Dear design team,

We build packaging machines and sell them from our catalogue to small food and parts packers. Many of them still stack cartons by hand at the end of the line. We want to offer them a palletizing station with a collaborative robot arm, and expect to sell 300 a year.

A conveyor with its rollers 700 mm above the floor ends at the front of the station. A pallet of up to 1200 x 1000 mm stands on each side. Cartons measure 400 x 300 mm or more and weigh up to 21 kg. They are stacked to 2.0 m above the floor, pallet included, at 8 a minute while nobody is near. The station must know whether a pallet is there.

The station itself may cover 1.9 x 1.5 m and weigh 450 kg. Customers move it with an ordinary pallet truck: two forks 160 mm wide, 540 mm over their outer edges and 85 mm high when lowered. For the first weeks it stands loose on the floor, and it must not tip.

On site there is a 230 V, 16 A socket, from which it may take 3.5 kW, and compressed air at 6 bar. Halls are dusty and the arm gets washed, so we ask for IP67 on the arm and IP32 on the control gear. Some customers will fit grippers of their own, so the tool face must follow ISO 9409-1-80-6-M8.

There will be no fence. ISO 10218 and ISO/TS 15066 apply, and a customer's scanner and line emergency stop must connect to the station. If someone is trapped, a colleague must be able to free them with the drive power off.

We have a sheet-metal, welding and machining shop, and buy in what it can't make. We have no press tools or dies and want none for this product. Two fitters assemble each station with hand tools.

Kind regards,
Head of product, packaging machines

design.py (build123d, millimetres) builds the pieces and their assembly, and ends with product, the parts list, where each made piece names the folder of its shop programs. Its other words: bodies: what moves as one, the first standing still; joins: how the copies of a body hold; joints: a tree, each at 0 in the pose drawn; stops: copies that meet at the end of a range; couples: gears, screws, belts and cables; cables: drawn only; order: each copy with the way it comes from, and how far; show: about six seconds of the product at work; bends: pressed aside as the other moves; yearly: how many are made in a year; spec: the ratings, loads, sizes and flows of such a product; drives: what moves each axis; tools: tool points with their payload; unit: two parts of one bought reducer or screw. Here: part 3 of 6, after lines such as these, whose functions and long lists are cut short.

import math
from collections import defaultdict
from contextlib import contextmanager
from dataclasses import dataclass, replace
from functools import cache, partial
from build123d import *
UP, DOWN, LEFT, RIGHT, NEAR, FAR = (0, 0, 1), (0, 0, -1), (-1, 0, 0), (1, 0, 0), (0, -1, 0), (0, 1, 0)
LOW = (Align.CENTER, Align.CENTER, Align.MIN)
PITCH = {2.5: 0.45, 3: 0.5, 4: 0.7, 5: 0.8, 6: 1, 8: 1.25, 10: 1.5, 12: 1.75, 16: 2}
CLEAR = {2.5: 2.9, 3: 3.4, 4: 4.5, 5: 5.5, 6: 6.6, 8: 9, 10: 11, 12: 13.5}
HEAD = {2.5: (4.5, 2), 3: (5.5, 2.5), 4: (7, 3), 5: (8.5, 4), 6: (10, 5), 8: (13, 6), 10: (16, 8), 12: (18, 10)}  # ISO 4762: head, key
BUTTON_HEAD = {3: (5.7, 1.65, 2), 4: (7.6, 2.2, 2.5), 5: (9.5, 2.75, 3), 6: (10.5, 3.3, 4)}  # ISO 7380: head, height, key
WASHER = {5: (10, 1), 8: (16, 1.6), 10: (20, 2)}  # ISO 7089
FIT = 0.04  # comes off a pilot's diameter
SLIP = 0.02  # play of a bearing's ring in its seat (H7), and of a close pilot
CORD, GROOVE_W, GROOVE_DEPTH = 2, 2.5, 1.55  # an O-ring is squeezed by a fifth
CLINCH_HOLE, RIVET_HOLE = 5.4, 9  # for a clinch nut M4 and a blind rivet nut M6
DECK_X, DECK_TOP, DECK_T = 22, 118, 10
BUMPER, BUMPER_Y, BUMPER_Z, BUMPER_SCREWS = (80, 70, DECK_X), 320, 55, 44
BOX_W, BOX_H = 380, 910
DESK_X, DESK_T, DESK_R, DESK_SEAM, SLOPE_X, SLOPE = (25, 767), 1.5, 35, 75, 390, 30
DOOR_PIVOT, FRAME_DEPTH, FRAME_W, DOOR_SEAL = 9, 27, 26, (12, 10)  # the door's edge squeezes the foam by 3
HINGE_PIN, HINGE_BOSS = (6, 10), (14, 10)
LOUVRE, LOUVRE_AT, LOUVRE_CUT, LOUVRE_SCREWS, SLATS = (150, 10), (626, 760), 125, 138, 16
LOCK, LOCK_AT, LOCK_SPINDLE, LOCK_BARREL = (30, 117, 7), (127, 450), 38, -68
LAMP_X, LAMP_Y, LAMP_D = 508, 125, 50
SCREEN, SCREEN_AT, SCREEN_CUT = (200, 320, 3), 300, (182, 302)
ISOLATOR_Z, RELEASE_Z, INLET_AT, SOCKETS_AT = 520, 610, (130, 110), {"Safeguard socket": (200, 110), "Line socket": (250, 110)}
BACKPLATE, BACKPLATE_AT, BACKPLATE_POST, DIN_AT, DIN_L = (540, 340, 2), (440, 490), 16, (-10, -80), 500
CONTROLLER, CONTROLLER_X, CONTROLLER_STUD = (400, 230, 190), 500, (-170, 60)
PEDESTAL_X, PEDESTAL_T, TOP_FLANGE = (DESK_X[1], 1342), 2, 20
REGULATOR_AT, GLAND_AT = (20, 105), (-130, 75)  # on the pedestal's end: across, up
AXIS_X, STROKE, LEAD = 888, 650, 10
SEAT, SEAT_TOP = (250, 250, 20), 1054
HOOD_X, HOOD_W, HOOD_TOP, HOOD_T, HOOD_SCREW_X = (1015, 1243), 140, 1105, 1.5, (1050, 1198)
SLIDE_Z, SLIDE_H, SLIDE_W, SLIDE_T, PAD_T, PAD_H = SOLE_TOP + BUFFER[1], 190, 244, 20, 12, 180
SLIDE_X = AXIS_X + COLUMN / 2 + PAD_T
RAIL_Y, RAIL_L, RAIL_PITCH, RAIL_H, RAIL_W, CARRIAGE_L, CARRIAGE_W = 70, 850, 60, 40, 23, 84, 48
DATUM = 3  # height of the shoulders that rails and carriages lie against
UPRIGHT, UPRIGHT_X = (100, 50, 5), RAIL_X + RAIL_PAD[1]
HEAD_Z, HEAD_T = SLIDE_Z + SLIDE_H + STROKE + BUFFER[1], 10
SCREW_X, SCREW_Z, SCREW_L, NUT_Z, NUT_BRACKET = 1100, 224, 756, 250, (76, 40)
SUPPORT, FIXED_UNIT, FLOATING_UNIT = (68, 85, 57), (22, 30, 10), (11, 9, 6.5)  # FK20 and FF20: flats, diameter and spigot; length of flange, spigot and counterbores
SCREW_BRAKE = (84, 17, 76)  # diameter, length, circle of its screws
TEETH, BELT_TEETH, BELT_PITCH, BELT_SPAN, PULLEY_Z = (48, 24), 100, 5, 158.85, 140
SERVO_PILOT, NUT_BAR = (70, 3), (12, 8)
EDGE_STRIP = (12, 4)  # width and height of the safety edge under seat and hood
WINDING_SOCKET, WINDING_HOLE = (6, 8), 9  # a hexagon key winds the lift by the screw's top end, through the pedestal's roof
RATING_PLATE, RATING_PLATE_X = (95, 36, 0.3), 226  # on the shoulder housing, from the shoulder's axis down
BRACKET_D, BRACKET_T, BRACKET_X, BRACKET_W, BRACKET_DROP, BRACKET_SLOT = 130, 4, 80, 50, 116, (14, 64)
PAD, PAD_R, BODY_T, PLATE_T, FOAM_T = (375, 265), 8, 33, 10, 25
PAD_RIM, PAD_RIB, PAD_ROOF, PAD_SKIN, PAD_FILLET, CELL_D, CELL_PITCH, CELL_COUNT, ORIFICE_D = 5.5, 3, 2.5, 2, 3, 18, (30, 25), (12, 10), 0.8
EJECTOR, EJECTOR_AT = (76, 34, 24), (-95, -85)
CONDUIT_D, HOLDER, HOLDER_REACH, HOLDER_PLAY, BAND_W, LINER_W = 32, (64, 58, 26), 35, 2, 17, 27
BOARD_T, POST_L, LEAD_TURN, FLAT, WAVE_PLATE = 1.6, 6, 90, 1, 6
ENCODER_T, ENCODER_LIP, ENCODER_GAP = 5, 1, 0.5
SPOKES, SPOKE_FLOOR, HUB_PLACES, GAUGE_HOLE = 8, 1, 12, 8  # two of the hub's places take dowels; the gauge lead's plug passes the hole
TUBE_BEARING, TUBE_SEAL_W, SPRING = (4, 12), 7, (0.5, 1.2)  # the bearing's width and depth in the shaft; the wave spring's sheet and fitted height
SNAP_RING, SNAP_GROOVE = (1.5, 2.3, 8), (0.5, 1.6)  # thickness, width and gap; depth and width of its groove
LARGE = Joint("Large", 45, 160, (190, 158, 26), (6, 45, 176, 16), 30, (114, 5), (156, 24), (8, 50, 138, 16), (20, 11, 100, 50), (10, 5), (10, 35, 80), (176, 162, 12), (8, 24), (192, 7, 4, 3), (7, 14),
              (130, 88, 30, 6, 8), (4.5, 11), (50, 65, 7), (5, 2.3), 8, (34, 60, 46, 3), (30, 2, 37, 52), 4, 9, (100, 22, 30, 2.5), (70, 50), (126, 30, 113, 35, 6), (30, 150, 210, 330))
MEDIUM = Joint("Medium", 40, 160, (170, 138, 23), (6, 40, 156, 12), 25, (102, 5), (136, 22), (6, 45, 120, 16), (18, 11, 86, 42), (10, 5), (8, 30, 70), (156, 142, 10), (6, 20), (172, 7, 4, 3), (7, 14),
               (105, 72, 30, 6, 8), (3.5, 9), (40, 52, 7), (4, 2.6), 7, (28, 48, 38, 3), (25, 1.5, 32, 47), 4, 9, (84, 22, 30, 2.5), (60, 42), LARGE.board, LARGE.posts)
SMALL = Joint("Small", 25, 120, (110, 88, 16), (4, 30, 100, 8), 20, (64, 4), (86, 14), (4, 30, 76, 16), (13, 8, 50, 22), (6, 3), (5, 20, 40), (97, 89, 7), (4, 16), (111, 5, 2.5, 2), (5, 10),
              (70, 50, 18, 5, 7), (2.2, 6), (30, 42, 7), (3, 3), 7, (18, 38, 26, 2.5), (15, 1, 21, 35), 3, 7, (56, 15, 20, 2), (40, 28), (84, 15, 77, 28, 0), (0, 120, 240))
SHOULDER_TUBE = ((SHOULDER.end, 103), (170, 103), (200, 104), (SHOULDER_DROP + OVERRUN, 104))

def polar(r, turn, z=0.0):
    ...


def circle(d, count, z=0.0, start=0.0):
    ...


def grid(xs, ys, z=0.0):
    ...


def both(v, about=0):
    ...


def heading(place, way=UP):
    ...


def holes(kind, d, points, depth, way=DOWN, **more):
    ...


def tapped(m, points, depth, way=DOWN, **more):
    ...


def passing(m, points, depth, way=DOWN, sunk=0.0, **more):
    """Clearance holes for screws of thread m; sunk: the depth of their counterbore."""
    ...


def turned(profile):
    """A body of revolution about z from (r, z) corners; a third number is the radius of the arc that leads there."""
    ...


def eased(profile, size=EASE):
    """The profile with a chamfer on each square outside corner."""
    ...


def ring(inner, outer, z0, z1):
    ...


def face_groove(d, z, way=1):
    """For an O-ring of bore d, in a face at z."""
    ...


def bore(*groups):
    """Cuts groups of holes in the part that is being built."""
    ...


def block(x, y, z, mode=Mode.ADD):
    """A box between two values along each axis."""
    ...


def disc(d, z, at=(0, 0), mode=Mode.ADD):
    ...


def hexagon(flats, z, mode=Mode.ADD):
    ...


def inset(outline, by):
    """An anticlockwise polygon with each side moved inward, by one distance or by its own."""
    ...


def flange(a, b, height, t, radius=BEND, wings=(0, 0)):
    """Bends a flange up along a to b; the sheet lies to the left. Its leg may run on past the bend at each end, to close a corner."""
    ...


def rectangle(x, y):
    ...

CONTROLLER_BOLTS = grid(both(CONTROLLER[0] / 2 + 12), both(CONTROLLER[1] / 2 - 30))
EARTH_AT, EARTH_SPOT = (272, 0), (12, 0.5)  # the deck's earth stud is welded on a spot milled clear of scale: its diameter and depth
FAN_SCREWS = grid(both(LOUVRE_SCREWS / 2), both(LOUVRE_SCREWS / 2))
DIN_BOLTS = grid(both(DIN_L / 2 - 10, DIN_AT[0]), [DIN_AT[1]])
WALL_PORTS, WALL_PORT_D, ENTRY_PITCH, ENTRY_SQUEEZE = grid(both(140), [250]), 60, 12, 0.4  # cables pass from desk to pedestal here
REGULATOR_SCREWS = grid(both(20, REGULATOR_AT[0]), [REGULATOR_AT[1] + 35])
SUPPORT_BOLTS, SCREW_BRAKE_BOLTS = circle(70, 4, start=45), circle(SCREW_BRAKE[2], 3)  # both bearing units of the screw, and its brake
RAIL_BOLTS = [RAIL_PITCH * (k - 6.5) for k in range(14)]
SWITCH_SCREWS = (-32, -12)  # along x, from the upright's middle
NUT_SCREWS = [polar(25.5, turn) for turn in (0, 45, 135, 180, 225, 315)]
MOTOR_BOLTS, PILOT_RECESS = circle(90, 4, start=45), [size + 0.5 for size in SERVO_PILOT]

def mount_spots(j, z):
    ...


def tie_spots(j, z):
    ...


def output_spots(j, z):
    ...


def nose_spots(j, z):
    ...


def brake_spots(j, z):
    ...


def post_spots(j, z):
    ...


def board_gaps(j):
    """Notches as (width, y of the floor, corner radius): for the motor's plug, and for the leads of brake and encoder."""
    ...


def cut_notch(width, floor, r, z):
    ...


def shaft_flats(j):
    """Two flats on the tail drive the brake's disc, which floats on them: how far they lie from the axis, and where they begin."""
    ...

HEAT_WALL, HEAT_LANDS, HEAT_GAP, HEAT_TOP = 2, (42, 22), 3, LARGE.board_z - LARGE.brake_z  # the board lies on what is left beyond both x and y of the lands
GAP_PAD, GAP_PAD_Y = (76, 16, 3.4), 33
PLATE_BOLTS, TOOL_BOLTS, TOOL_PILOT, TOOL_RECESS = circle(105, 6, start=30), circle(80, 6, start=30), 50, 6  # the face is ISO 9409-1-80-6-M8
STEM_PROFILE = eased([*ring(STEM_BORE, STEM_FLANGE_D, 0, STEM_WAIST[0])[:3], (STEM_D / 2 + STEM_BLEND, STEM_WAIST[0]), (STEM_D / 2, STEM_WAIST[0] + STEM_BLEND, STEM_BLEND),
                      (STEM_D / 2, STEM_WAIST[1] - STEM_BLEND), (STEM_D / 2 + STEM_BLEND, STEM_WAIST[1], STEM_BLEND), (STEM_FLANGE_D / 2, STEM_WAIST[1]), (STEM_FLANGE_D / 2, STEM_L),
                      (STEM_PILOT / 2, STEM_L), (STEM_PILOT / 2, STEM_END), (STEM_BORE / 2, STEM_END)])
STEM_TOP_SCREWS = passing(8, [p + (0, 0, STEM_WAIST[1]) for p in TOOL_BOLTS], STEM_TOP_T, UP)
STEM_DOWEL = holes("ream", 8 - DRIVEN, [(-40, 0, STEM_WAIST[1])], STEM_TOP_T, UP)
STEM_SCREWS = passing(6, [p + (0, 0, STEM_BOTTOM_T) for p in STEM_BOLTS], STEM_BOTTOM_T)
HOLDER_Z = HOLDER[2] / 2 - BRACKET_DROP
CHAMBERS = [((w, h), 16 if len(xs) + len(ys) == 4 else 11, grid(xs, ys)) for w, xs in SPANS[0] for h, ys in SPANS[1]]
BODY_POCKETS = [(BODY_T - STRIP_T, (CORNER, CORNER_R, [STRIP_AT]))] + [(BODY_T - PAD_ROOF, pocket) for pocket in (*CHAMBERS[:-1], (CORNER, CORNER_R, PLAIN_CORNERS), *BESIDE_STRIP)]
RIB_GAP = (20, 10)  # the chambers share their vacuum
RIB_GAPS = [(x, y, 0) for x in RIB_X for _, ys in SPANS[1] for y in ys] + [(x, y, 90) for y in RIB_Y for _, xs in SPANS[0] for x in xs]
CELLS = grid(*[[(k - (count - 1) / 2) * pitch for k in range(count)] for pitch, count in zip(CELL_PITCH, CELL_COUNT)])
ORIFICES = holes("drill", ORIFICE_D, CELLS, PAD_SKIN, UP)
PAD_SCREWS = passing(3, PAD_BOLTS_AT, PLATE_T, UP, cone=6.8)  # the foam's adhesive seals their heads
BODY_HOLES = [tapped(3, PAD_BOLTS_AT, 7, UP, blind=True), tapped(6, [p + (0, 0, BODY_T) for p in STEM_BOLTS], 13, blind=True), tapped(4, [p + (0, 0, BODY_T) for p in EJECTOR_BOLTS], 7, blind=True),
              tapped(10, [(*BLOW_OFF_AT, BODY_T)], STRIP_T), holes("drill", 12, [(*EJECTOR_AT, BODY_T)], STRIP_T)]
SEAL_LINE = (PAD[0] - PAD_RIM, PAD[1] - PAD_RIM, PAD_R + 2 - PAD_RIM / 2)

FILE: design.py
def make_conduit_bracket():
    radius = BRACKET_T + 5
    with BuildPart() as bracket:
        with BuildSketch():
            Circle(BRACKET_D / 2)
            Polygon(*rectangle((0, BRACKET_X - radius), both(BRACKET_W / 2)), align=None)
            Circle(TOOL_PILOT / 2 + 0.25, mode=Mode.SUBTRACT)
            with Locations(*TOOL_BOLTS, (-40, 0)):
                Circle(CLEAR[8] / 2, mode=Mode.SUBTRACT)
        extrude(amount=BRACKET_T)
        flange(*[(BRACKET_X - radius, y) for y in both(BRACKET_W / 2)], BRACKET_DROP, BRACKET_T, radius)
        mirror(about=Plane.XY, mode=Mode.REPLACE)
        with BuildSketch(Plane.YZ.offset(BRACKET_X)):
            with Locations((0, -BRACKET_DROP / 2)):
                SlotOverall(BRACKET_SLOT[1], BRACKET_SLOT[0], rotation=90)
            with Locations((0, HOLDER_Z)):
                Circle(CLEAR[8] / 2)
        extrude(amount=-BRACKET_T, mode=Mode.SUBTRACT)
    return bracket.part


def make_stem():
    """Tube and both flanges in one, with no weld where it is bent to and fro."""
    with BuildPart() as stem:
        add(turned(STEM_PROFILE))
        bore(STEM_TOP_SCREWS, STEM_DOWEL, STEM_SCREWS)
    return stem.part

def chamber(size, r, spots, mouth, floor):
    """A pocket at each spot, with a fillet round its floor."""
    with BuildPart(mode=Mode.PRIVATE) as pocket:
        with BuildSketch(Plane.XY.offset(floor)):
            RectangleRounded(*size, r)
        extrude(amount=mouth - floor)
        fillet(pocket.edges().group_by(Axis.Z)[-1 if floor > mouth else 0], PAD_FILLET)
    add([Pos(p) * pocket.part for p in spots], mode=Mode.SUBTRACT)


def make_pad_body():
    with BuildPart() as body:
        with BuildSketch():
            RectangleRounded(*PAD, PAD_R + 2)
        extrude(amount=BODY_T)
        fillet(body.edges().group_by(Axis.Z)[-1], PAD_R)
        for depth, pocket in BODY_POCKETS:
            chamber(*pocket, 0, depth)
        for x, y, turn in RIB_GAPS:
            with Locations(Pos(x, y, 0) * Rot(0, 0, turn)):
                Box(PAD_RIB + 2, *RIB_GAP, align=LOW, mode=Mode.SUBTRACT)
        with BuildSketch():  # the seal's groove
            for side, mode in ((1, Mode.ADD), (-1, Mode.SUBTRACT)):
                RectangleRounded(*[size + side * GROOVE_W for size in SEAL_LINE[:2]], SEAL_LINE[2] + side * GROOVE_W / 2, mode=mode)
        extrude(amount=GROOVE_DEPTH, mode=Mode.SUBTRACT)
        bore(*BODY_HOLES)
    return body.part


def make_orifice_plate():
    """A fixed restrictor over each cell of the foam limits the leak of those that the carton leaves open."""
    with BuildPart() as plate:
        with BuildSketch():
            RectangleRounded(*PAD, PAD_R + 2)
        extrude(amount=PLATE_T)
        for pocket in CHAMBERS:
            chamber(*pocket, PLATE_T, PAD_SKIN)
        bore(PAD_SCREWS, ORIFICES)
    return plate.part


def make_foam():
    with BuildPart() as foam:
        with BuildSketch():
            RectangleRounded(*PAD, PAD_R + 2)
            with Locations(*CELLS):
                Circle(CELL_D / 2, mode=Mode.SUBTRACT)
        extrude(amount=FOAM_T)
    return foam.part


# Bought parts: fasteners

def make_screw(standard, m, length):
    d, top, key = BUTTON_HEAD[m] if standard == "ISO7380" else (HEAD[m][0], m, HEAD[m][1])
    head = {"ISO4762": [(m / 2, 0), (d / 2, 0), (d / 2, 0.9 * m), (d / 2 - 0.1 * m, m), (0, m)], "ISO7380": [(m / 2, 0), (d / 2, 0), (d / 2, 0.15 * top), (0.4 * m, top, -0.6 * d), (0, top)],
            "ISO10642": [(m / 2, -0.62 * m), (1.12 * m, 0), (0, 0)], "ISO4026": [(m / 2, 0), (0, 0)]}[standard]
    key = {"ISO10642": BUTTON_HEAD[m][2] if m in BUTTON_HEAD else 2 * m / 3, "ISO4026": m / 2}.get(standard, key)
    with BuildPart() as screw:
        add(turned([(0, -length), (0.39 * m, -length), (m / 2, 0.11 * m - length), *head]))
        hexagon(key, (head[-1][1] - 0.35 * m, head[-1][1]), Mode.SUBTRACT)
    return screw.part


def make_washer_screw(m, length):
    """It stands on z = 0 with its captive washer."""
    d, t = WASHER[m]
    with BuildPart() as screw:
        add(Pos(0, 0, t) * make_screw("ISO4762", m, length))
        disc(d, (0, t))
    return screw.part


def make_nut(m, flats, height):
    with BuildPart() as nut:
        hexagon(flats, (0, height))
        disc(m, (0, height), mode=Mode.SUBTRACT)
    return nut.part


def make_round(*profiles):
    """A part that is round all over: a pin, a washer, a ring, a button."""
    with BuildPart() as part:
        add([turned(profile) for profile in profiles])
    return part.part


def pin_profile(d, length):
    return [(0, 0), (0.4 * d, 0), (d / 2, 0.1 * d), (d / 2, length - 0.1 * d), (0.4 * d, length), (0, length)]


def make_o_ring(d):
    with BuildPart() as seal:
        Torus((d + CORD) / 2, CORD / 2)
    return seal.part


POST_STUD = 6
CLINCH_PROFILE = [(2, -0.9), (CLINCH_HOLE / 2, -0.9), (CLINCH_HOLE / 2, 0), (3.95, 0), (3.95, 2), (2, 2)]
RIVET_NUT_HEAD, RIVET_NUT_THREAD = (9.9, 0.6), (-7.4, -13.9)
RIVET_NUT_PROFILE = [(3, RIVET_NUT_THREAD[1]), (4.45, RIVET_NUT_THREAD[1]), (4.45, 0), (RIVET_NUT_HEAD[0] / 2, 0), (RIVET_NUT_HEAD[0] / 2, RIVET_NUT_HEAD[1]), (3.6, RIVET_NUT_HEAD[1]), (3.6, RIVET_NUT_THREAD[0]), (3, RIVET_NUT_THREAD[0])]
STUD_PROFILE = [(0, 0), (3.75, 0), (3.75, 1), (2.67, 1), (2.67, 2), (3, 2), (3, 12), (0, 12)]
LUG_END = (26.5, 0, 2.8)
KEYS, KEY_L, KEY_Z = ((5, 3, 2.3), (6, 3.5, 2.8)), 16, 151  # DIN 6885: width and height, depth in the shaft, depth in the hub


def make_ring_terminal(m):
    with BuildPart() as lug:
        disc(2 * m, (0, 1))
        block((0, 15), both(2.5), (0, 1))
        with Locations(Pos(LUG_END) * Rot(0, -90, 0)):
            Cylinder(2.8, 13.5, align=LOW)
        disc(m + 0.4, (0, 1), mode=Mode.SUBTRACT)
    return lug.part


def make_shoulder_screw():
    d, length = HINGE_PIN
    with BuildPart() as screw:
        add(turned([(0, -9.5), (2, -9.5), (2.5, -9), (2.5, -2.4), (1.93, -2.4), (1.93, 0), (d / 2, 0), (d / 2, length), (5, length), (5, length + 4.5), (0, length + 4.5)]))
        hexagon(3, (length + 2.1, length + 4.5), Mode.SUBTRACT)
    return screw.part


def make_key(k):
    with BuildPart() as key:
        with BuildSketch():
            SlotOverall(KEY_L, KEYS[k][0])
        extrude(amount=KEYS[k][0])
    return key.part


def make_post(m, length):
    with BuildPart() as post:
        hexagon(HEAD[m][0], (0, length))
        disc(m, (-POST_STUD, 0))
        disc(m, (length - POST_STUD + 1, length), mode=Mode.SUBTRACT)
    return post.part


# Bought parts: base and desk

LEVELLER_D, LEVELLER_PAD, LEVELLER_HEX, LEVELLER_L, CAP_SIZE = 100, 10, (32, 46), 139, (21, 22)  # wound right in, stud and cap stay under the door
ANCHOR_HOLES = passing(8, circle(80, 2, LEVELLER_PAD + 9), LEVELLER_PAD + 9, sink=(17, 0), above=10)
SENSOR = (38, 25, 20)
SENSOR_HOLES = tapped(3, grid(both(12), [0]), 8, UP)
BUMPER_HOLES = passing(6, grid([0], both(BUMPER_SCREWS / 2), BUMPER[2]), BUMPER[2], sunk=BUMPER[2] - 6)
LOUVRE_HOLES = tapped(4, FAN_SCREWS, LOUVRE[1] - 1, UP)
LOCK_HOLES = tapped(4, grid([0], (-45, 10)), LOCK[2] - 1, UP)
TONGUE_Z, TONGUE, TONGUE_RAMP = -FRAME_DEPTH - DESK_T, (38, 26, 6), (8, 4.5)
SPINDLE_HOLE = tapped(5, [(0, 0, TONGUE_Z - TONGUE[2] + 0.2)], 12, UP)
SCREEN_BODY, SCREEN_CLAMP_Y = 36, SCREEN_CUT[1] / 2 - 12
SCREEN_HOLES = tapped(4, grid(both(55), both(SCREEN_CLAMP_Y), -SCREEN_BODY), 9, UP)
SCREEN_CLAMP_HOLES = passing(4, grid(both(55), [SCREEN_CLAMP_Y], -SCREEN_BODY - 2.2), 2, UP)
DIN_GEAR = {"Breaker": (-212, (36, 85, 70)), "Logic breaker": (-184, (18, 85, 70)), "Lift breaker": (-165, (18, 85, 70)), "Contactor": (-131, (45, 78, 85)), "Safety controller": (-35, (45, 100, 115)),
            "Bus terminals": (42, (100, 100, 70)), "Terminal strip": (130, (68, 60, 45)), "Brake relay": (176, (18, 85, 70)), "Release supply": (204, (32, 85, 90))}
REGULATOR = (56, 150, 42)
REGULATOR_HOLES = tapped(4, [p - (*REGULATOR_AT, 0) for p in REGULATOR_SCREWS], 8, UP)
VALVES = (70, 50, 48)


def barrel(d, length=42):
    return [(0, -length), (d / 2, -length), (d / 2, 0)]


# What stands in a panel's hole, with the panel's face at z = 0: the thread, and the head
PANEL_UNITS = {"Pause button": (22, [(19, 0), (19, 5), (16, 8), (0, 8)]), "Push button": (22, [(14.5, 0), (14.5, 1.5), (13.5, 2.5), (10, 2.5), (10, 2), (0, 2)]),
               "Stop button": (22, [(13, 0), (13, 4), (9, 4), (9, 10), (12, 10), (12, 20), (10, 22), (0, 22)]), "Service port": (22, [(13, 0), (13, 5), (12, 6), (0, 6)]),
               "Lamp base": (22, [(LAMP_D / 2, 0), (LAMP_D / 2, 25), (0, 25)]), "Isolator": (22, [(32, 0), (32, 5), (22, 5), (20, 28), (0, 28)]), "Mains inlet": (32, [(22, 0), (22, 6), (18, 6), (18, 30), (0, 30)]),
               "Release button": (22, [(14.5, 0), (14.5, 3), (11, 3), (11, 14), (0, 14)]), **{name: (22, [(14.5, 0), (14.5, 3), (8, 3), (8, 16), (0, 16)]) for name in SOCKETS_AT}}
DOME_PROFILE = [(0, 25), (LAMP_D / 2, 25), (LAMP_D / 2, 27), (0, 52, -LAMP_D / 2)]
GLAND_PROFILE = [(7, -10), (10, -10), (10, 0), (13, 0), (13, 6), (11, 6), (11, 9), (13, 9), (13, 22), (9, 27), (7, 27)]


def grommet_profile(d, t):
    """In a hole of diameter d, in a wall from z = 0 to t."""
    return [(d / 2 - 2, -1.5), (d / 2 + 1, -1.5), (d / 2 + 1, 0), (d / 2, 0), (d / 2, t), (d / 2 + 1, t), (d / 2 + 1, t + 1.5), (d / 2 - 2, t + 1.5)]


def entry_spot(column, row):
    return Vector(column - 1.5, row - 1.5) * ENTRY_PITCH


def make_cable_entry(leads):
    """A split seal with a hole for each lead; it is made over size, and the wall squeezes it onto them."""
    with BuildPart() as entry:
        add(turned([(0, -1.5), *grommet_profile(WALL_PORT_D + ENTRY_SQUEEZE, DESK_T)[1:-1], (0, DESK_T + 1.5)]))
        for d, *place in leads.values():
            disc(d, (-1.5, DESK_T + 1.5), tuple(entry_spot(*place))[:2], Mode.SUBTRACT)
    return entry.part


def make_levelling_foot():
    with BuildPart() as foot:
        add(turned([(0, LEVELLER_PAD), (LEVELLER_D / 2, LEVELLER_PAD), (LEVELLER_D / 2, LEVELLER_PAD + 7), (16, LEVELLER_HEX[0], -90), (8, LEVELLER_HEX[0]), (8, LEVELLER_L), (0, LEVELLER_L)]))
        hexagon(24, LEVELLER_HEX)
        bore(ANCHOR_HOLES)
    return foot.part


def make_foot_pad():
    with BuildPart() as pad:
        add(turned(eased(ring(0, LEVELLER_D - 2, 0, LEVELLER_PAD), 1.5)))
        bore(ANCHOR_HOLES)
    return pad.part


def make_bumper():
    with BuildPart() as bumper:
        Box(BUMPER[1], BUMPER[0], BUMPER[2], align=LOW)
        fillet(bumper.edges().filter_by(Axis.Z) + bumper.edges().group_by(Axis.Z)[-1], 6)
        bore(BUMPER_HOLES, holes("drill", 10.5, grid([0], both(BUMPER_SCREWS / 2)), RIVET_NUT_HEAD[1], UP, blind=True, flat=True))
    return bumper.part


def make_pallet_sensor():
    with BuildPart() as sensor:
        Box(*SENSOR, align=LOW)
        block(both(10), both(7), (SENSOR[2] - 1, SENSOR[2]), Mode.SUBTRACT)
        bore(SENSOR_HOLES)
    return sensor.part


def make_filter_fan():
    """The louvre stands on z = 0, and the fan behind it."""
    side, pitch = LOUVRE[0], (LOUVRE[0] - 12) / SLATS
    with BuildPart() as fan:
        Box(side, side, LOUVRE[1], align=LOW)
        with BuildSketch(Plane.YZ):
            with Locations(*[((k - SLATS / 2) * pitch, LOUVRE[1]) for k in range(SLATS)]):
                Polygon((0.5, 0), (4, -5), (6.5, -5), (5, 0), align=None)
        extrude(amount=side / 2 - 9, both=True, mode=Mode.SUBTRACT)
        with BuildSketch(Plane.XY.offset(LOUVRE[1])):  # the slats run on over the frame
            with Locations(*[(0, (k - SLATS / 2) * pitch + 2.75) for k in range(SLATS)]):
                Rectangle(side - 4, 4)
        extrude(amount=-0.8, mode=Mode.SUBTRACT)
        block(both(LOUVRE_CUT / 2 - 0.5), both(LOUVRE_CUT / 2 - 0.5), (-58, 0))
        add(turned(ring(44, 114, -58, -24)), mode=Mode.SUBTRACT)
        bore(LOUVRE_HOLES)
    return fan.part


def make_lock_case():
    with BuildPart() as case:
        with BuildSketch():
            SlotOverall(LOCK[1], LOCK[0], rotation=90)
        extrude(amount=LOCK[2])
        chamfer(case.edges().group_by(Axis.Z)[-1], 2)
        disc(18.6, (-22, 0), (0, LOCK_SPINDLE))
        disc(12.1, (-22, LOCK[2]), (0, LOCK_SPINDLE), Mode.SUBTRACT)
        bore(LOCK_HOLES)
    return case.part


def make_lock_handle():
    with BuildPart() as handle:
        with BuildSketch(Plane.XY.offset(LOCK[2])):
            with Locations((0, -LOCK_SPINDLE - 2)):
                SlotOverall(LOCK[1] - 16, LOCK[0] - 10, rotation=90)
        extrude(amount=4)
        add(Pos(0, LOCK_BARREL, LOCK[2]) * turned(ring(12, 15, 3, 4)), mode=Mode.SUBTRACT)
        block(both(0.8), both(4, LOCK_BARREL), (LOCK[2] + 1, LOCK[2] + 4), Mode.SUBTRACT)
        block(both(LOCK[0] / 2), both(0.6, LOCK_BARREL - 11), (LOCK[2] + 2, LOCK[2] + 4), Mode.SUBTRACT)  # the push tab lies below it
        disc(12, (TONGUE_Z, LOCK[2]))
        block(both(4), both(4), (TONGUE_Z - TONGUE[2] + 0.2, TONGUE_Z))
        bore(SPINDLE_HOLE)
    return handle.part


def make_lock_tongue():
    with BuildPart() as tongue:
        block((-TONGUE[0], 10), both(TONGUE[1] / 2), (TONGUE_Z - TONGUE[2], TONGUE_Z))
        for plane, edge in ((Plane.YZ.offset(-9), TONGUE[1] / 2), (Plane.YZ.offset(-9), -TONGUE[1] / 2), (Plane.XZ.offset(TONGUE[1] / 2), -TONGUE[0])):  # ramps that draw the door in
            with BuildSketch(plane):
                Polygon((edge, TONGUE_Z), (edge - math.copysign(TONGUE_RAMP[0], edge), TONGUE_Z), (edge, TONGUE_Z - TONGUE_RAMP[1]), align=None)
            extrude(amount=TONGUE[0], dir=-plane.z_dir, mode=Mode.SUBTRACT)
        block(both(4.05), both(4.05), (TONGUE_Z - TONGUE[2], TONGUE_Z), Mode.SUBTRACT)
    return tongue.part


def make_screen():
    with BuildPart() as screen:
        with BuildSketch():
            RectangleRounded(SCREEN[0], SCREEN[1], 6)
        extrude(amount=SCREEN[2])
        block(both(83), both(147), (SCREEN[2] - 0.5, SCREEN[2]), Mode.SUBTRACT)
        block(both(SCREEN_CUT[0] / 2 - 0.5), both(SCREEN_CUT[1] / 2 - 0.5), (-SCREEN_BODY, 0))
        bore(SCREEN_HOLES)
    return screen.part


def make_screen_clamp():
    edge, back = SCREEN_CUT[1] / 2 + 4, -SCREEN_BODY - 2.2
    with BuildPart() as clamp:
        block(both(65), (SCREEN_CLAMP_Y - 8, edge), (back, back + 2.2))
        block(both(65), (edge - 2, edge), (back, -DESK_T))
        bore(replace(SCREEN_CLAMP_HOLES, depth=2.2))
    return clamp.part


def make_case(size, bolts, m):
    """A closed unit that stands on z = 0, with a lug under each bolt."""
    with BuildPart() as case:
        Box(*size, align=LOW)
        chamfer(case.edges().group_by(Axis.Z)[-1], 2)
        for p in bolts:
            block((0, p.X + math.copysign(1.5 * m, p.X)) if p.X else both(3 * m), (0, p.Y + math.copysign(1.5 * m, p.Y)) if p.Y else both(3 * m), (0, 2))
        bore(passing(m, bolts, 2, UP))
    return case.part


def make_robot_controller():
    """With the stud for its earth lead."""
    with BuildPart() as case:
        add(make_case(CONTROLLER, CONTROLLER_BOLTS, 6))
        add(Pos(*CONTROLLER_STUD, CONTROLLER[2]) * turned(STUD_PROFILE))
    return case.part


def make_din_rail():
    """IEC 60715, 35 x 7.5."""
    with BuildPart() as rail:
        with BuildSketch(Plane.YZ):
            side = [(13.5, 0), (13.5, 6.5), (17.5, 6.5), (17.5, 7.5), (12.5, 7.5), (12.5, 1)]
            Polygon(*side, *[(-y, z) for y, z in side[::-1]], align=None)
        extrude(amount=DIN_L / 2, both=True)
        bore(passing(4, [p - (*DIN_AT, 0) for p in DIN_BOLTS], 1, UP))
    return rail.part


def make_din_unit(size):
    w, h, depth = size
    with BuildPart() as unit:
        block(both(w / 2), both(h / 2), (4, 0.7 * depth))
        block(both(w / 2), both(22.5), (0.7 * depth, depth))
        block(both(w / 2), both(17.5), (6.5, 7.5), Mode.SUBTRACT)
        block(both(w / 2), both(16.9), (4, 6.5), Mode.SUBTRACT)
        for side in both(1):  # the spring arms of its clip
            block(both(w / 2), (side * 19, side * 21), (4, 22), Mode.SUBTRACT)
            block(both(w / 2), (side * 15, side * 17.5), (7.5, 22), Mode.SUBTRACT)
    return unit.part


def make_regulator():
    """Shut-off valve, filter and regulator on one bracket; the air leaves through its back."""
    w, h, depth = REGULATOR
    with BuildPart() as regulator:
        block(both(w / 2), (-12, 48), (0, depth))
        with Locations(Pos(0, 0, depth / 2) * Rot(-90, 0, 0)):
            with Locations((0, 0, -40), (0, 0, 62)):
                Cylinder(depth / 2 - 2, 56)
        disc(14, (-14, 0))
        bore(REGULATOR_HOLES)
    return regulator.part


# Bought parts: lift

RAIL_SCREWS = holes("drill", 7, grid(RAIL_BOLTS, [0], 22), 22, sink=(11, 9))
CARRIAGE_HOLES = tapped(6, grid(both(17.5), both(17.5), RAIL_H), 8)
RAIL_SECTION = [(RAIL_W / 2, 0), (RAIL_W / 2, 8), (8.3, 11), (8.3, 14), (RAIL_W / 2, 17), (RAIL_W / 2, 22)]
LOCK_NUT_L, BEARING_W = 12, 14
JOURNAL_Z, SCREW_TOP = -sum(FIXED_UNIT[:2]) - LOCK_NUT_L, HEAD_Z + HEAD_T + 9 - SCREW_Z
SCREW_PROFILE = [(0, PULLEY_Z - 1 - SCREW_Z), (8.5, PULLEY_Z - 1 - SCREW_Z), (8.5, JOURNAL_Z), (10, JOURNAL_Z), (10, 0), (12.5, 0), (12.5, SCREW_L), (10, SCREW_L), (10, SCREW_TOP), (0, SCREW_TOP)]
NUT_FLANGE_SCREWS = passing(6, [p - (0, 0, 12) for p in NUT_SCREWS], 12, UP)
SERVO, SERVO_FLANGE = (80, 165), 10
SCREW_BRAKE_SCREWS = passing(4, [p + (0, 0, SCREW_BRAKE[1]) for p in SCREW_BRAKE_BOLTS], SCREW_BRAKE[1])
SERVO_SCREWS = passing(6, [p + (0, 0, SERVO_FLANGE) for p in MOTOR_BOLTS], SERVO_FLANGE)
PITCH_R = [n * BELT_PITCH / (2 * math.pi) for n in TEETH]
BELT_LEAN = math.asin((PITCH_R[0] - PITCH_R[1]) / BELT_SPAN)
BELT_RUN = BELT_SPAN * math.cos(BELT_LEAN)
BELT_W, BELT_BACK, BELT_LAND, TOOTH_DEPTH, TOOTH_R = 15, 1.17, 0.57, 1.1, 1.45  # HTD 5M
PULLEY_BORES, PULLEY_HUB, PULLEY_FACE, PULLEY_L = (17, 19), 35, 20, 28  # the motor's pulley has hub and flanges; the belt slips over the screw's
LIMIT_PAD, LIMIT_HEAD = 5, 18
LIMIT_SCREWS = passing(4, grid(SWITCH_SCREWS, [0], LIMIT_PAD), LIMIT_PAD)
CHAIN_BRACKET_SCREWS = passing(4, grid(both(10), [0], 3), 3)


def make_rail():
    with BuildPart() as rail:
        with BuildSketch(Plane.YZ):
            Polygon(*RAIL_SECTION, *[(-y, z) for y, z in RAIL_SECTION[::-1]], align=None)
        extrude(amount=RAIL_L / 2, both=True)
        bore(RAIL_SCREWS)
    return rail.part


def make_carriage():
    with BuildPart() as carriage:
        block(both(29), both(CARRIAGE_W / 2), (5.5, RAIL_H))
        block(both(CARRIAGE_L / 2), both(23.5), (5.5, RAIL_H - 1))
        with BuildSketch(Plane.YZ):
            Polygon(*inset(RAIL_SECTION + [(-y, z) for y, z in RAIL_SECTION[::-1]], -0.03), align=None)
        extrude(amount=CARRIAGE_L / 2, both=True, mode=Mode.SUBTRACT)
        bore(CARRIAGE_HOLES)
    return carriage.part


def make_ball_nut():
    with BuildPart() as nut:
        add(turned([(12.5, -12), (31, -12), (31, 0), (19.98, 0), (19.98, 73), (12.5, 73)]))
        block(both(31), both(24), (-12, 73), Mode.INTERSECT)
        bore(NUT_FLANGE_SCREWS)
    return nut.part


def support_screws(size):
    return passing(6, [p + (0, 0, size[0]) for p in SUPPORT_BOLTS], size[0], sunk=size[2])


def make_support(size):
    """The housing of a screw's bearing unit."""
    with BuildPart() as housing:
        Box(SUPPORT[0], SUPPORT[0], size[0], align=LOW)
        disc(SUPPORT[1], (0, size[0]), mode=Mode.INTERSECT)
        disc(SUPPORT[2], (-size[1], 0))
        disc(32.06, (-size[1], size[0]), mode=Mode.SUBTRACT)
        bore(support_screws(size))
    return housing.part


def make_screw_brake():
    return make_drilled(brake_profile(*SCREW_BRAKE[:2], 32, SCREW_BRAKE[2] - 7, 2.5), SCREW_BRAKE_SCREWS)


def make_screw_brake_disc():
    """With its keyed hub."""
    with BuildPart() as plate:
        disc(SCREW_BRAKE[2] - 8, (2.5 + BRAKE_AIR, 2.5 + BRAKE_AIR + BRAKE_DISC_T))
        disc(30, (0.5, SCREW_BRAKE[1]))
        keyed_bore(20, 1, SCREW_BRAKE[1], -1)
    return plate.part


def make_servo():
    side, length = SERVO
    with BuildPart() as servo:
        Box(side, side, length - 30, align=LOW)
        chamfer(servo.edges().filter_by(Axis.Z), 2)
        disc(side - 6, (length - 30, length))
        with Locations(*[1.16 * p + (0, 0, SERVO_FLANGE) for p in MOTOR_BOLTS]):  # room for the screws and their key
            Box(23, 23, length, align=LOW, mode=Mode.SUBTRACT)
        disc(SERVO_PILOT[0], (-SERVO_PILOT[1], 0))
        for z in (85, 125):  # sockets for power and brake, and for the encoder
            block(both(12), (side / 2 - 6, side / 2 + 4), (z, z + 22))
        disc(PULLEY_BORES[1] + 0.06, (-SERVO_PILOT[1], 40), mode=Mode.SUBTRACT)
        bore(SERVO_SCREWS)
    return servo.part


def key_place(k, d, z):
    """The floor of a keyway in a shaft of diameter d."""
    return Plane((0, d / 2 - KEYS[k][1], z), x_dir=UP, z_dir=FAR).location


def keyed_bore(d, k, length, side=1):
    disc(d + SLIP, (0, length), mode=Mode.SUBTRACT)
    block(both(KEYS[k][0] / 2 + 0.01), (0, side * (d / 2 + KEYS[k][2])), (0, length), Mode.SUBTRACT)


def make_keyed_shaft(profile, *keys):
    with BuildPart() as shaft:
        add(turned(profile))
        add([key_place(*key) * make_key(key[0]) for key in keys], mode=Mode.SUBTRACT)
    return shaft.part


def make_ball_screw(*keys):
    flats, depth = WINDING_SOCKET
    with BuildPart() as screw:
        add(make_keyed_shaft(SCREW_PROFILE, *keys))
        hexagon(flats, (SCREW_TOP - depth, SCREW_TOP), Mode.SUBTRACT)
    return screw.part


def tooth_spot(s):
    """The middle of the belt's tooth that lies s along its pitch line, from where it leaves the large pulley."""
    wraps, r = (PITCH_R[1] * (math.pi - 2 * BELT_LEAN), PITCH_R[0] * (math.pi + 2 * BELT_LEAN)), [r - TOOTH_DEPTH for r in PITCH_R]
    top = 90 - math.degrees(BELT_LEAN)
    if s < BELT_RUN:
        return polar(r[0], top) + polar(s, top - 90)
    if s < BELT_RUN + wraps[0]:
        return polar(r[1], top - math.degrees((s - BELT_RUN) / PITCH_R[1])) + (BELT_SPAN, 0, 0)
    if s < 2 * BELT_RUN + wraps[0]:
        return polar(r[0], -top) + polar(2 * BELT_RUN + wraps[0] - s, 90 - top)
    return polar(r[0], -top - math.degrees((s - 2 * BELT_RUN - wraps[0]) / PITCH_R[0]))


def make_belt():
    top, far = 90 - math.degrees(BELT_LEAN), Vector(BELT_SPAN, 0)
    with BuildPart() as belt:
        with BuildSketch():
            for out, mode in ((BELT_BACK, Mode.ADD), (-BELT_LAND, Mode.SUBTRACT)):
                large, small = [[polar(r + out, turn) for turn in (top, middle, -top)] for r, middle in zip(PITCH_R, (180, 0))]
                with BuildLine():
                    ThreePointArc(*large)
                    ThreePointArc(*[far + p for p in small])
                    Line(large[0], far + small[0])
                    Line(large[2], far + small[2])
                make_face(mode=mode)
            with Locations(*[tooth_spot(k * BELT_PITCH) for k in range(BELT_TEETH)]):
                Circle(TOOTH_R)
        extrude(amount=BELT_W)
    return belt.part


def pulley_hole(k):
    r, z = (PULLEY_HUB / 2, (PULLEY_FACE + PULLEY_L) / 2) if k else (PITCH_R[0], PULLEY_FACE / 2)
    return tapped(5, [(r, 0, z)], r - PULLEY_BORES[k] / 2 + 0.5, LEFT)


def make_pulley(k):
    first = 90 - math.degrees(BELT_LEAN - k * BELT_RUN / PITCH_R[k])
    with BuildPart() as pulley:
        with BuildSketch():
            Circle(PITCH_R[k] - BELT_LAND)
            with PolarLocations(PITCH_R[k] - TOOTH_DEPTH, TEETH[k], first):
                Circle(TOOTH_R + 0.1, mode=Mode.SUBTRACT)
        extrude(amount=PULLEY_FACE)
        if k:
            for z in (0, PULLEY_FACE - 1.5):
                disc(2 * PITCH_R[k] + 5, (z, z + 1.5))
            disc(PULLEY_HUB, (PULLEY_FACE, PULLEY_L))
        keyed_bore(PULLEY_BORES[k], k, PULLEY_L)
        bore(pulley_hole(k))
    return pulley.part


def make_limit_switch():
    """On its arm, which reaches from the upright to the back of the slide."""
    tip = SLIDE_X + SLIDE_T + DATUM + 2 - UPRIGHT_X - UPRIGHT[0] / 2
    with BuildPart() as switch:
        block((SWITCH_SCREWS[0] - 8, SWITCH_SCREWS[1] + 8), both(9), (0, LIMIT_PAD))
        block((tip, SWITCH_SCREWS[0] - 8), both(9), (2, LIMIT_PAD))
        block((tip, tip + 30), both(9), (LIMIT_PAD, LIMIT_PAD + LIMIT_HEAD))
        with BuildSketch():  # slots, to set its distance
            with Locations(*grid(SWITCH_SCREWS, [0])):
                SlotCenterToCenter(3, CLEAR[4])
        extrude(amount=LIMIT_PAD, mode=Mode.SUBTRACT)
    return switch.part


def make_safety_edge():
    """A switching strip that follows the rim of seat and hood."""
    width, height = EDGE_STRIP
    with BuildPart() as edge:
        with BuildSketch():
            for less, mode in ((0, Mode.ADD), (width, Mode.SUBTRACT)):
                RectangleRounded(SEAT[0] - 2 * less, SEAT[1] - 2 * less, 4, mode=mode)
                Polygon(*rectangle((0, HOOD_X[1] - AXIS_X - less), both(HOOD_W / 2 - less)), align=None, mode=mode)
        extrude(amount=-height)
    return edge.part


def make_chain_bracket(reach):
    """The end of the drag chain; it stands out from z = 0, and the cables pass along y."""
    with BuildPart() as bracket:
        block(both(20), (-8, 40), (0, 3))
        block(both(20), (10, 40), (0, reach + 17))
        block(both(17), (10, 40), (reach - 14.5, reach + 14.5), Mode.SUBTRACT)
        bore(CHAIN_BRACKET_SCREWS)
    return bracket.part


# Bought parts: joints

FLEX_WALL, BRAKE_DISC_T, BRAKE_AIR, SET_SCREW = 0.8, 4, 0.1, (3, 6)
GAUGE_LEAD, BUNG_RIB = 2, 0.6  # the bung's two ribs stand so far over its hole, and squeeze it onto the lead
BUNG_PROFILE = [(GAUGE_LEAD / 2, -2), (GAUGE_HOLE / 2 + 1.5, -2), (GAUGE_HOLE / 2 + 1.5, 0),
                *[(GAUGE_HOLE / 2 + out, z) for z, out in enumerate((0, 0, BUNG_RIB, 0, BUNG_RIB, 0, -0.5))], (GAUGE_LEAD / 2, 6)]


def mount_screws(j):
    m = j.mount[0]
    return holes("drill", CLEAR[m], mount_spots(j, j.ring_z), j.ring[2] + j.flex[1], UP, sink=(HEAD[m][0] + 0.5, m + 0.5))


def tie_screws(j):
    return passing(j.small, tie_spots(j, j.ring_z), j.ring[2] + j.flex[1], UP, sunk=j.seat_z - 1 - j.tie - j.ring_z)


def inner_ring_holes(j):
    return tapped(j.output[0], output_spots(j, j.ring_z), 0.75 * j.ring[2], UP)


def nose_screws(j):
    return passing(j.shaft[3], nose_spots(j, j.ring_z), WAVE_PLATE, UP)


def brake_screws(j):
    return passing(j.small, brake_spots(j, j.brake_z + j.brake[1]), j.brake[1])


def make_drilled(profile, *groups):
    with BuildPart() as part:
        add(turned(profile))
        bore(*groups)
    return part.part


def make_outer_ring(j):
    return make_drilled(eased(ring(j.ring[1] + 0.06, j.ring[0] - FIT / 2, j.ring_z, j.hat_z)), mount_screws(j), tie_screws(j))


def make_inner_ring(j):
    return make_drilled(ring(j.flex[0] + 3, j.ring[1], j.ring_z, j.hat_z - 0.5), inner_ring_holes(j))


def make_flexspline(j):
    r, rim, boss, brim = j.flex[0] / 2, j.ring[0] / 2 - 0.25, j.ring[1] / 2, j.hat_z + FLEX_WALL
    return make_drilled([(r - FLEX_WALL, j.wave_z), (r, j.wave_z), (r, j.hat_z), (rim, j.hat_z), (rim, j.case_z), (boss, j.case_z), (boss, brim), (r - FLEX_WALL, brim)], mount_screws(j), tie_screws(j))


def make_circular_spline(j):
    r, rim, step, pilot = j.flex[0] / 2, j.spline[0] / 2, j.spline_z + 2.5, j.back_d / 2
    return make_drilled([(pilot, j.spline_z), (rim, j.spline_z), (rim, j.ring_z), (r + 0.05, j.ring_z), (r + 0.05, step), (pilot, step)], passing(j.output[0], output_spots(j, j.spline_z), j.spline[1], UP))


def make_wave_generator(j):
    """With the seat of the cable tube's seal."""
    r, hub, inside, seal, stop = j.flex[0] / 2 - FLEX_WALL - 0.05, j.bearing[0] / 2, j.shaft[0] / 2, j.tube[3] / 2, j.wave_z + TUBE_SEAL_W
    return make_drilled([(inside, j.ring_z), (seal - 1.5, j.ring_z), (seal - 1.5, stop), (seal, stop), (seal, j.wave_z), (r, j.wave_z), (r, j.ring_z), (hub + 6, j.ring_z), (hub + 6, j.nose_z + 2),
                         (hub, j.nose_z + 2), (hub, j.nose_z), (inside, j.nose_z)], nose_screws(j))


def seal_profile(d, outer, z, width):
    """A shaft seal whose lip lies at z and looks toward -z."""
    r, rim, lip = d / 2, outer / 2, 0.2 * width
    return [(r + 1, z), (r + 2, z), (r + 2, z + width - 1.5), (rim - 1.5, z + width - 1.5), (rim - 1.5, z), (rim, z), (rim, z + width), (r + 1, z + width), (r, z + lip + 0.5), (r, z + lip)]


def make_wave_spring(j):
    sheet, rise = SPRING[0], (SPRING[1] + 0.2 - SPRING[0]) / 2
    waves = [Edge.make_spline([polar(d / 2, turn, rise * (1 + math.cos(math.radians(j.spring[0] * turn)))) for turn in range(0, 360, 10)], periodic=True) for d in (ball_size(j)[0], j.bearing[1] - 0.4)]
    with BuildPart() as spring:
        extrude(Face.make_surface_from_curves(*waves), amount=sheet, dir=UP)
    return spring.part


def ball_size(j):
    """The circle of a bearing's balls, their diameter and their number."""
    pitch, ball = (j.bearing[0] + j.bearing[1]) / 2, (j.bearing[1] - j.bearing[0]) / 4
    return pitch, ball, 22 if j is SMALL else 28

def make_bearing_ring(j, outer):
    """The outer ring carries a seal on each side."""
    (pitch, ball, _), width = ball_size(j), j.bearing[2]
    inside, outside = (pitch + 0.6 * ball, j.bearing[1]) if outer else (j.bearing[0], pitch - 0.6 * ball)
    with BuildPart() as race:
        with BuildSketch(Plane.XZ) as section:
            Polygon(*ring(inside, outside, 0, width), align=None)
            chamfer(section.vertices(), 0.04 * width)
            with Locations((pitch / 2, width / 2)):
                Circle(0.52 * ball, mode=Mode.SUBTRACT)
            for z in (0.4, width - 0.9) * outer:
                Polygon(*ring(pitch - 0.6 * ball + 0.1, inside, z, z + 0.5), align=None)
        revolve(axis=Axis.Z)
    return race.part


def make_bearing_balls(j):
    (pitch, ball, count), middle = ball_size(j), j.bearing[2] / 2
    with BuildPart() as balls:
        add(turned(ring(pitch - 0.35 * ball, pitch + 0.35 * ball, middle - 0.2 * ball, middle + 0.6 * ball)))
        with Locations((0, 0, middle)):
            with PolarLocations(pitch / 2, count):
                Sphere(ball / 2)
    return balls.part


def make_snap_ring(j):
    (t, width, gap), inner = SNAP_RING, j.bearing[0] - 2 * SNAP_GROOVE[0]
    with BuildPart() as clip:
        add(turned(ring(inner, inner + 2 * width, j.clip_z, j.clip_z + t)))
        block((0, inner), both(gap / 2), (j.clip_z, j.clip_z + t), Mode.SUBTRACT)
    return clip.part


def make_stator(j):
    d, inner, stack, ends, _ = j.stator
    return make_round(ring(inner, d, j.stack_z, j.stack_z + stack), ring(inner + 3, d - 5, j.stack_z - ends, j.stack_z + stack + ends))


def brake_disc_d(j):
    return j.brake[0] - 2 * j.small - 8


def brake_profile(d, length, inside, room, flange_t):
    """The disc lies between the brake's own steel flange, on z = 0, and its armature."""
    armature = flange_t + BRAKE_DISC_T + 2 * BRAKE_AIR
    return [(inside / 2, 0), (d / 2, 0), (d / 2, length), (inside / 2, length), (inside / 2, armature), (room / 2, armature), (room / 2, flange_t), (inside / 2, flange_t)]


def make_brake(j):
    return make_drilled([(r, z + j.brake_z) for r, z in brake_profile(*j.brake[:2], j.shaft[2] + 2, brake_disc_d(j) + 1, j.brake[3])], brake_screws(j))


def make_brake_disc(j):
    with BuildPart() as plate:
        with BuildSketch(Plane.XY.offset(j.brake_z + j.brake[3] + BRAKE_AIR)):
            Circle(brake_disc_d(j) / 2)
            Circle((j.shaft[2] + FIT) / 2, mode=Mode.SUBTRACT)
            with Locations(*grid(both(shaft_flats(j)[0] + FIT / 2 + 1), [0])):
                Rectangle(2, j.shaft[2] / 2)
        extrude(amount=BRAKE_DISC_T)
    return plate.part


def lead_grommet_profile(j):
    r, length = j.lead[1] / 2, j.shield + 2
    return [(r - 0.5, -0.5), (r + 0.5, -0.5), (r + 0.5, 0), (r, 0), (r, length), (r - 0.5, length)]


def encoder_ring_hole(seat, d):
    return tapped(SET_SCREW[0], [(d / 2, 0, (ENCODER_T - ENCODER_LIP) / 2)], (d - seat) / 2 + 0.3, LEFT)


def make_encoder_ring(seat, d, lip):
    """Its lip stops on the end of shaft or tube, and a set screw holds it."""
    top = ENCODER_T - ENCODER_LIP
    return make_drilled([(seat / 2, 0), (d / 2, 0), (d / 2, ENCODER_T), (lip / 2, ENCODER_T), (lip / 2, top), (seat / 2, top)], encoder_ring_hole(seat, d))


def make_gap_pad():
    with BuildPart() as pad:
        Box(*GAP_PAD, align=LOW)
    return pad.part


CONNECTOR_THREAD, CONNECTOR_L = 14, 45


def connector_profile(d):
    """A panel socket with its plug."""
    return barrel(d, CONNECTOR_THREAD) + [(d / 2 + 3, 0), (d / 2 + 3, 3), (d / 2 + 1, 3), (d / 2 + 1, CONNECTOR_L), (0, CONNECTOR_L)]


def make_encoder_board(j):
    """With a read head over the motor's ring, and two opposite ones over the output's, which cancel its run-out."""
    top = (j.reader_z, j.reader_z + BOARD_T)
    with BuildPart() as board:
        add(turned(ring(j.board[1], j.board[0] - (2 * HEAT_WALL + 1) * (j is not SMALL), *top)))
        block((-j.encoder[0] / 2, -j.encoder[1] / 2 - 1), both(4), (j.output_ring_z, j.reader_z))
        for side in both(1):
            block(both(4), (side * (j.board[1] / 2 + 1), side * j.encoder[1] / 2), (j.output_ring_z + ENCODER_T + ENCODER_GAP, j.reader_z))
        bore(holes("drill", j.small + 0.3, post_spots(j, j.reader_z), BOARD_T, UP))
        for width, floor, r in board_gaps(j):
            cut_notch(width, floor + 2 * (floor < 0), r, top)
    return board.part


# Bought parts: dress pack and gripper

LINER_T, LINER_SQUEEZE, BAND_T, HOLDER_STUD, EJECTOR_O_RING = 2.5, 0.4, 0.8, 12, 15
EJECTOR_SCREWS = passing(4, grid(both(30), [0], EJECTOR[2]), EJECTOR[2])
SWITCH_PORT = tapped(5, [(-EJECTOR[0] / 2, 0, EJECTOR[2] / 2)], 5, RIGHT)
FITTING_PROFILE = [(2.5, -7), (5, -7), (5, 0), (8.5, 0), (8.5, 6), (7.5, 6), (7.5, 18), (6, 18), (6, 20), (7.5, 20), (7.5, 22), (4, 22), (4, 6), (2.5, 6)]
VENT_PROFILE = [(0, -8), (6, -8), (6, 0), (9.5, 0), (9.5, 9), (8, 12), (0, 12)]


def link_radii(tube, xs):
    outline = Edge.make_bezier(*tube)
    return [min((outline @ (k / 400) for k in range(401)), key=lambda p: abs(p.X - x)).Y for x in xs]


def liner_bore(clamp):
    """The link's radius under each edge of a clamp."""
    return link_radii(clamp[2], both(LINER_W / 2, clamp[0]))


def make_rating_plate():
    """It lies round z, about +x."""
    width, height, t = RATING_PLATE
    (low, high), half = link_radii(SHOULDER_TUBE, both(height / 2, RATING_PLATE_X)), height / 2
    span = math.degrees(width / high)
    with BuildPart() as plate:
        with BuildSketch(Plane.XZ.rotated((0, 0, -span / 2))):
            Polygon((low, -half), (low + t, -half), (high + t, half), (high, half), align=None)
        revolve(axis=Axis.Z, revolution_arc=span)
    return plate.part


@cache
def band_r(clamp):
    return round(max(liner_bore(clamp)) + LINER_T, 1)


def make_liner(clamp):
    r, w, lip, (first, last) = band_r(clamp), LINER_W / 2, BAND_W / 2, [r - LINER_SQUEEZE for r in liner_bore(clamp)]
    return make_round([(first, -w), (r + 1, -w), (r + 2.5, -w + 1.5), (r + 2.5, -lip), (r, -lip), (r, lip), (r + 2.5, lip), (r + 2.5, w - 1.5), (r + 1, w), (last, w)])


def post_hole(clamp):
    return tapped(8, [(clamp[1] - HOLDER_REACH, 0, 0)], HOLDER_STUD + 1, LEFT)


def make_band_post(clamp):
    r = band_r(clamp) + BAND_T
    with BuildPart() as post:
        block((r - 3, r + 3), both(13), both(BAND_W / 2))
        block((r + 2, clamp[1] - HOLDER_REACH), both(13), both(12))
        disc(2 * r, both(BAND_W), mode=Mode.SUBTRACT)
        bore(post_hole(clamp))
    return post.part


def make_band_bolt(clamp):
    """The T-bolt, with its two trunnions in the band's eyes."""
    r = band_r(clamp) + BAND_T
    with BuildPart() as bolt:
        with Locations(*grid([r + 5], both(20))):
            Cylinder(9, BAND_W)
        with Locations(Pos(r + 9, 0, 0) * Rot(90, 0, 0)):
            Cylinder(3, 104)
            with Locations((0, 0, 35), (0, 0, -35)):
                Cylinder(6.5, 14)
        disc(2 * r, both(BAND_W), mode=Mode.SUBTRACT)
    return bolt.part


def make_conduit_holder(play):
    """It stands on x = 0 with its stud, and the conduit passes along z."""
    with BuildPart() as holder:
        with BuildSketch():
            with Locations((HOLDER_REACH, 0)):
                RectangleRounded(2 * (HOLDER[0] - HOLDER_REACH), HOLDER[1], 18)
            Polygon(*rectangle((0, 12), both(15)), align=None)
            with Locations((HOLDER_REACH + 4, -HOLDER[1] / 2), (HOLDER_REACH + 4, HOLDER[1] / 2)):  # hinge and catch of its lid
                Circle(5)
            with Locations((HOLDER_REACH, 0)):
                Circle(CONDUIT_D / 2 + play, mode=Mode.SUBTRACT)
        extrude(amount=HOLDER[2] / 2, both=True)
        with Locations(Rot(0, -90, 0)):
            Cylinder(4, HOLDER_STUD, align=LOW)
    return holder.part


def make_ejector():
    with BuildPart() as ejector:
        Box(*EJECTOR, align=LOW)
        chamfer(ejector.edges().filter_by(Axis.X).group_by(Axis.Z)[-1], 1.5)
        disc(12, (0, 12), mode=Mode.SUBTRACT)
        add(turned(face_groove(EJECTOR_O_RING, 0)), mode=Mode.SUBTRACT)
        bore(EJECTOR_SCREWS, SWITCH_PORT)
    return ejector.part


def make_pad_seal():
    with BuildPart() as seal:
        with BuildSketch() as line:
            RectangleRounded(*SEAL_LINE)
        path = line.sketch.face().outer_wire()
        add(Solid.sweep(Face(Wire.make_circle(CORD / 2, Plane(path @ 0, z_dir=path % 0))), path))
    return seal.part


def make_vacuum_switch():
    with BuildPart() as switch:
        disc(5, (-4.5, 0))
        disc(10, (0, 2))
        disc(20, (2, 16))
    return switch.part


# The pieces, and how they go together

PIECES, MAKERS, PLACES, BODIES, JOINS, STEPS = {}, {}, defaultdict(list), defaultdict(list, frame=[]), [], [[]]
STEEL, SHEET, ALUMINIUM, CAST = "mild steel S235", "steel DC01", "aluminium 6061-T6", "aluminium A356"
BLACK, GREY, SILVER, BRIGHT, ZINC = "#141516 paint", "#9a9b97 paint", "#b9b9b6 paint", "aluminium", "zinc steel"
SCREWS = {"ISO4762": "Cap screw", "ISO7380": "Button screw", "ISO10642": "Countersunk screw", "ISO4026": "Set screw"}
CLASSES = {("ISO4762", *screws[:2]): " 12.9" for j in (LARGE, MEDIUM, SMALL) for screws in (j.mount, j.output, j.hub)}  # the sizes that pass a joint's torque by friction


def xyz(v):
    return [round(c, 4) + 0.0 for c in Vector(v)]


def thread(d, a, b, male=False, pitch=None):
    return {"male": male, "d": d, "pitch": pitch or PITCH[d], "from": xyz(a), "to": xyz(b)}


def threads(*groups):
    return [thread(g.d, p, p + w * g.depth) for g in groups for p, w in g.spots]


def made(name, material, finish, make, *sizes, **more):
    PIECES[name], MAKERS[name] = {"folder": name.lower().replace(" ", "_"), "material": material, "finish": finish, **more}, partial(make, *sizes)
    return name


def bought(name, label, grams, material, finish, make, *sizes, **more):
    PIECES[name], MAKERS[name] = {"bought": label, "grams": grams, "material": material, "finish": finish, **more}, partial(make, *sizes)
    return name


def standard(name, label, make, *sizes):
    PIECES[name], MAKERS[name] = {"bought": label}, partial(make, *sizes)
    return name


def copy(name, body, place):
    PLACES[name].append(place)
    BODIES[body].append(f"{name}-{len(PLACES[name])}")
    return BODIES[body][-1]


def step(names, way=UP, travel=150, **more):
    STEPS[-1].append({"put": names, **(more if "path" in more or "in_place" in more else {"from": xyz(way), "travel": travel, **more})})
    return names


def put(name, body, places, way=UP, travel=150, **more):
    return step([copy(name, body, place) for place in (places if isinstance(places, list) else [places])], way, travel, **more)


def unit(parts, way=UP, travel=150, **more):
    """The parts of one bought unit, each as (name, body, place)."""
    return step([copy(*part) for part in parts], way, travel, **more)


@contextmanager
def group(name, way=UP, travel=150, **more):
    STEPS.append([])
    yield
    steps = STEPS.pop()
    STEPS[-1].append({"group": name, "steps": steps})
    step(["@" + name], way, travel, **more)


def join(kind, ones, others):
    JOINS.extend([a, b, kind] for a in ones for b in others)


def pair(kind, ones, others):
    JOINS.extend([a, b, kind] for a, b in zip(ones, others))


def fasten(body, place, spots, m, length, kind="ISO4762", singly=False, travel=0, **more):
    """A screw in each of a group of holes; those that point the same way go in together, if there is room."""
    name, ways = standard(f"{SCREWS[kind]} M{m}x{length}", f"{kind} M{m}x{length}" + CLASSES.get((kind, m, length), ""), make_screw, kind, m, length), defaultdict(list)
    for p, w in spots.on(place).spots:
        ways[tuple(xyz(-w))].append(Plane(p + w * (spots.sink[1] if spots.sink else 0), z_dir=-w).location)
    return [c for way, places in ways.items() for batch in (places if singly else [places]) for c in put(name, body, batch, way, travel or length + 5, **more)]


def fasten_on_washers(body, place, points, m, length, way=DOWN, travel=0):
    """Screws of class 12.9 whose captive hardened washers lie on the given points."""
    name = bought(f"Washer screw M{m}x{length}", f"socket cap screw M{m} x {length}, 12.9, with captive hardened washer", round(0.0062 * m * m * (length + 3 * m), 1), "alloy steel", "blackened steel",
                  make_washer_screw, m, length, threads=[thread(m, (0, 0, 0), (0, 0, WASHER[m][1] - length), True)])
    put(name, body, [place * Plane(p, z_dir=-Vector(way)).location for p in points], -heading(place, way), travel or length + 5)


def heads(points, lift, way=DOWN):
    """Screws whose heads bear so far above the given points."""
    return holes("drill", 0, [Vector(p) - Vector(way) * lift for p in points], 0, way)


def dowel(d, length):
    return standard(f"Dowel {d}x{length}", f"ISO2338 {d}x{length}", make_round, pin_profile(d, length))


def clinch(sheet, place, spots):
    nut, placed = standard("Clinch nut M4", "CLINCH M4", make_round, CLINCH_PROFILE), spots.on(place).spots
    join("press", sheet, put(nut, "frame", [Plane(p + w * spots.depth, z_dir=w).location for p, w in placed], placed[0][1], 20))


def o_ring(d, body, place, way, **more):
    put(standard(f"O-ring {d}x{CORD}", f"ORING {d}x{CORD}", make_o_ring, d), body, place, way, 20, **more)


def earth_point(name, body, sheet):
    """A stud of its own, masked from the coat, for the earth lead."""
    place = EARTH_POINTS[name]
    stud = bought("Earth stud", "weld stud M6 x 12, ISO 13918 PT, steel 4.8, copper plated", 2.29, STEEL, "copper", make_round, STUD_PROFILE, threads=[thread(6, (0, 0, 2), (0, 0, 12), True)])
    join("weld", put(stud, body, place, heading(place), 20), sheet)
    earth_terminal(body, place)


def earth_terminal(body, place):
    for part, z in ((bought("Earth terminal", "crimp ring terminal M6, for 4 mm2", 2, "copper", "tin", make_ring_terminal, 6), 1),
                    (bought("Toothed washer", "toothed lock washer M6, DIN 6797 A", 0.35, "spring steel", ZINC, make_round, ring(6.4, 11, 0, 0.7)), 2), (standard("Nut M6", "ISO4032 M6", make_nut, 6, 10, 5.2), 2.7)):
        put(part, body, place * Pos(0, 0, z), heading(place), 20)


def earth_lug(body, place):
    """Under a screw of its own."""
    put(bought("Earth lug", "crimp ring terminal M4, for 4 mm2", 1.6, "copper", "tin", make_ring_terminal, 4), body, place, heading(place), 20)
    fasten(body, place, heads([(0, 0, 0)], 1), 4, 6, "ISO7380")


def grommet(body, place, d, t):
    name = bought(f"Grommet {d}x{t}", f"rubber grommet for a hole of {d} in a wall of {t}", round(0.01 * d * (t + 4), 1), "rubber", "black rubber", make_round, grommet_profile(d, t))
    put(name, body, place, heading(place), 30)


def facing(at, z_dir, x_dir):
    return Plane(at, x_dir=x_dir, z_dir=z_dir).location


def copies(name):
    piece = MAKERS[name]()
    return [place * piece for place in PLACES[name]]


WORLD, ON_DECK, SIDEWAYS = Location(), Pos(0, 0, DECK_TOP), Rot(90, 0, 0)
NEAR_SIDE, FAR_SIDE = [Pos(0, y, DECK_TOP) * SIDEWAYS for y in both(BOX_W / 2)]
EARTH_POINTS = {"deck": facing((*EARTH_AT, DECK_TOP - EARTH_SPOT[1]), UP, NEAR), "desk": FAR_SIDE * Pos(210, 170, DESK_T), "door": NEAR_SIDE * Pos(640, 420, -DESK_T) * Rot(180, 0, 90),
                "pedestal": FAR_SIDE * Pos(1250, 400, PEDESTAL_T) * Rot(0, 0, 180), "column": facing((SLIDE_X - PAD_T, 106, 208), LEFT, FAR),
                "controller": ON_DECK * Pos(CONTROLLER_X, 0, CONTROLLER[2]) * Pos(*CONTROLLER_STUD, 0)}
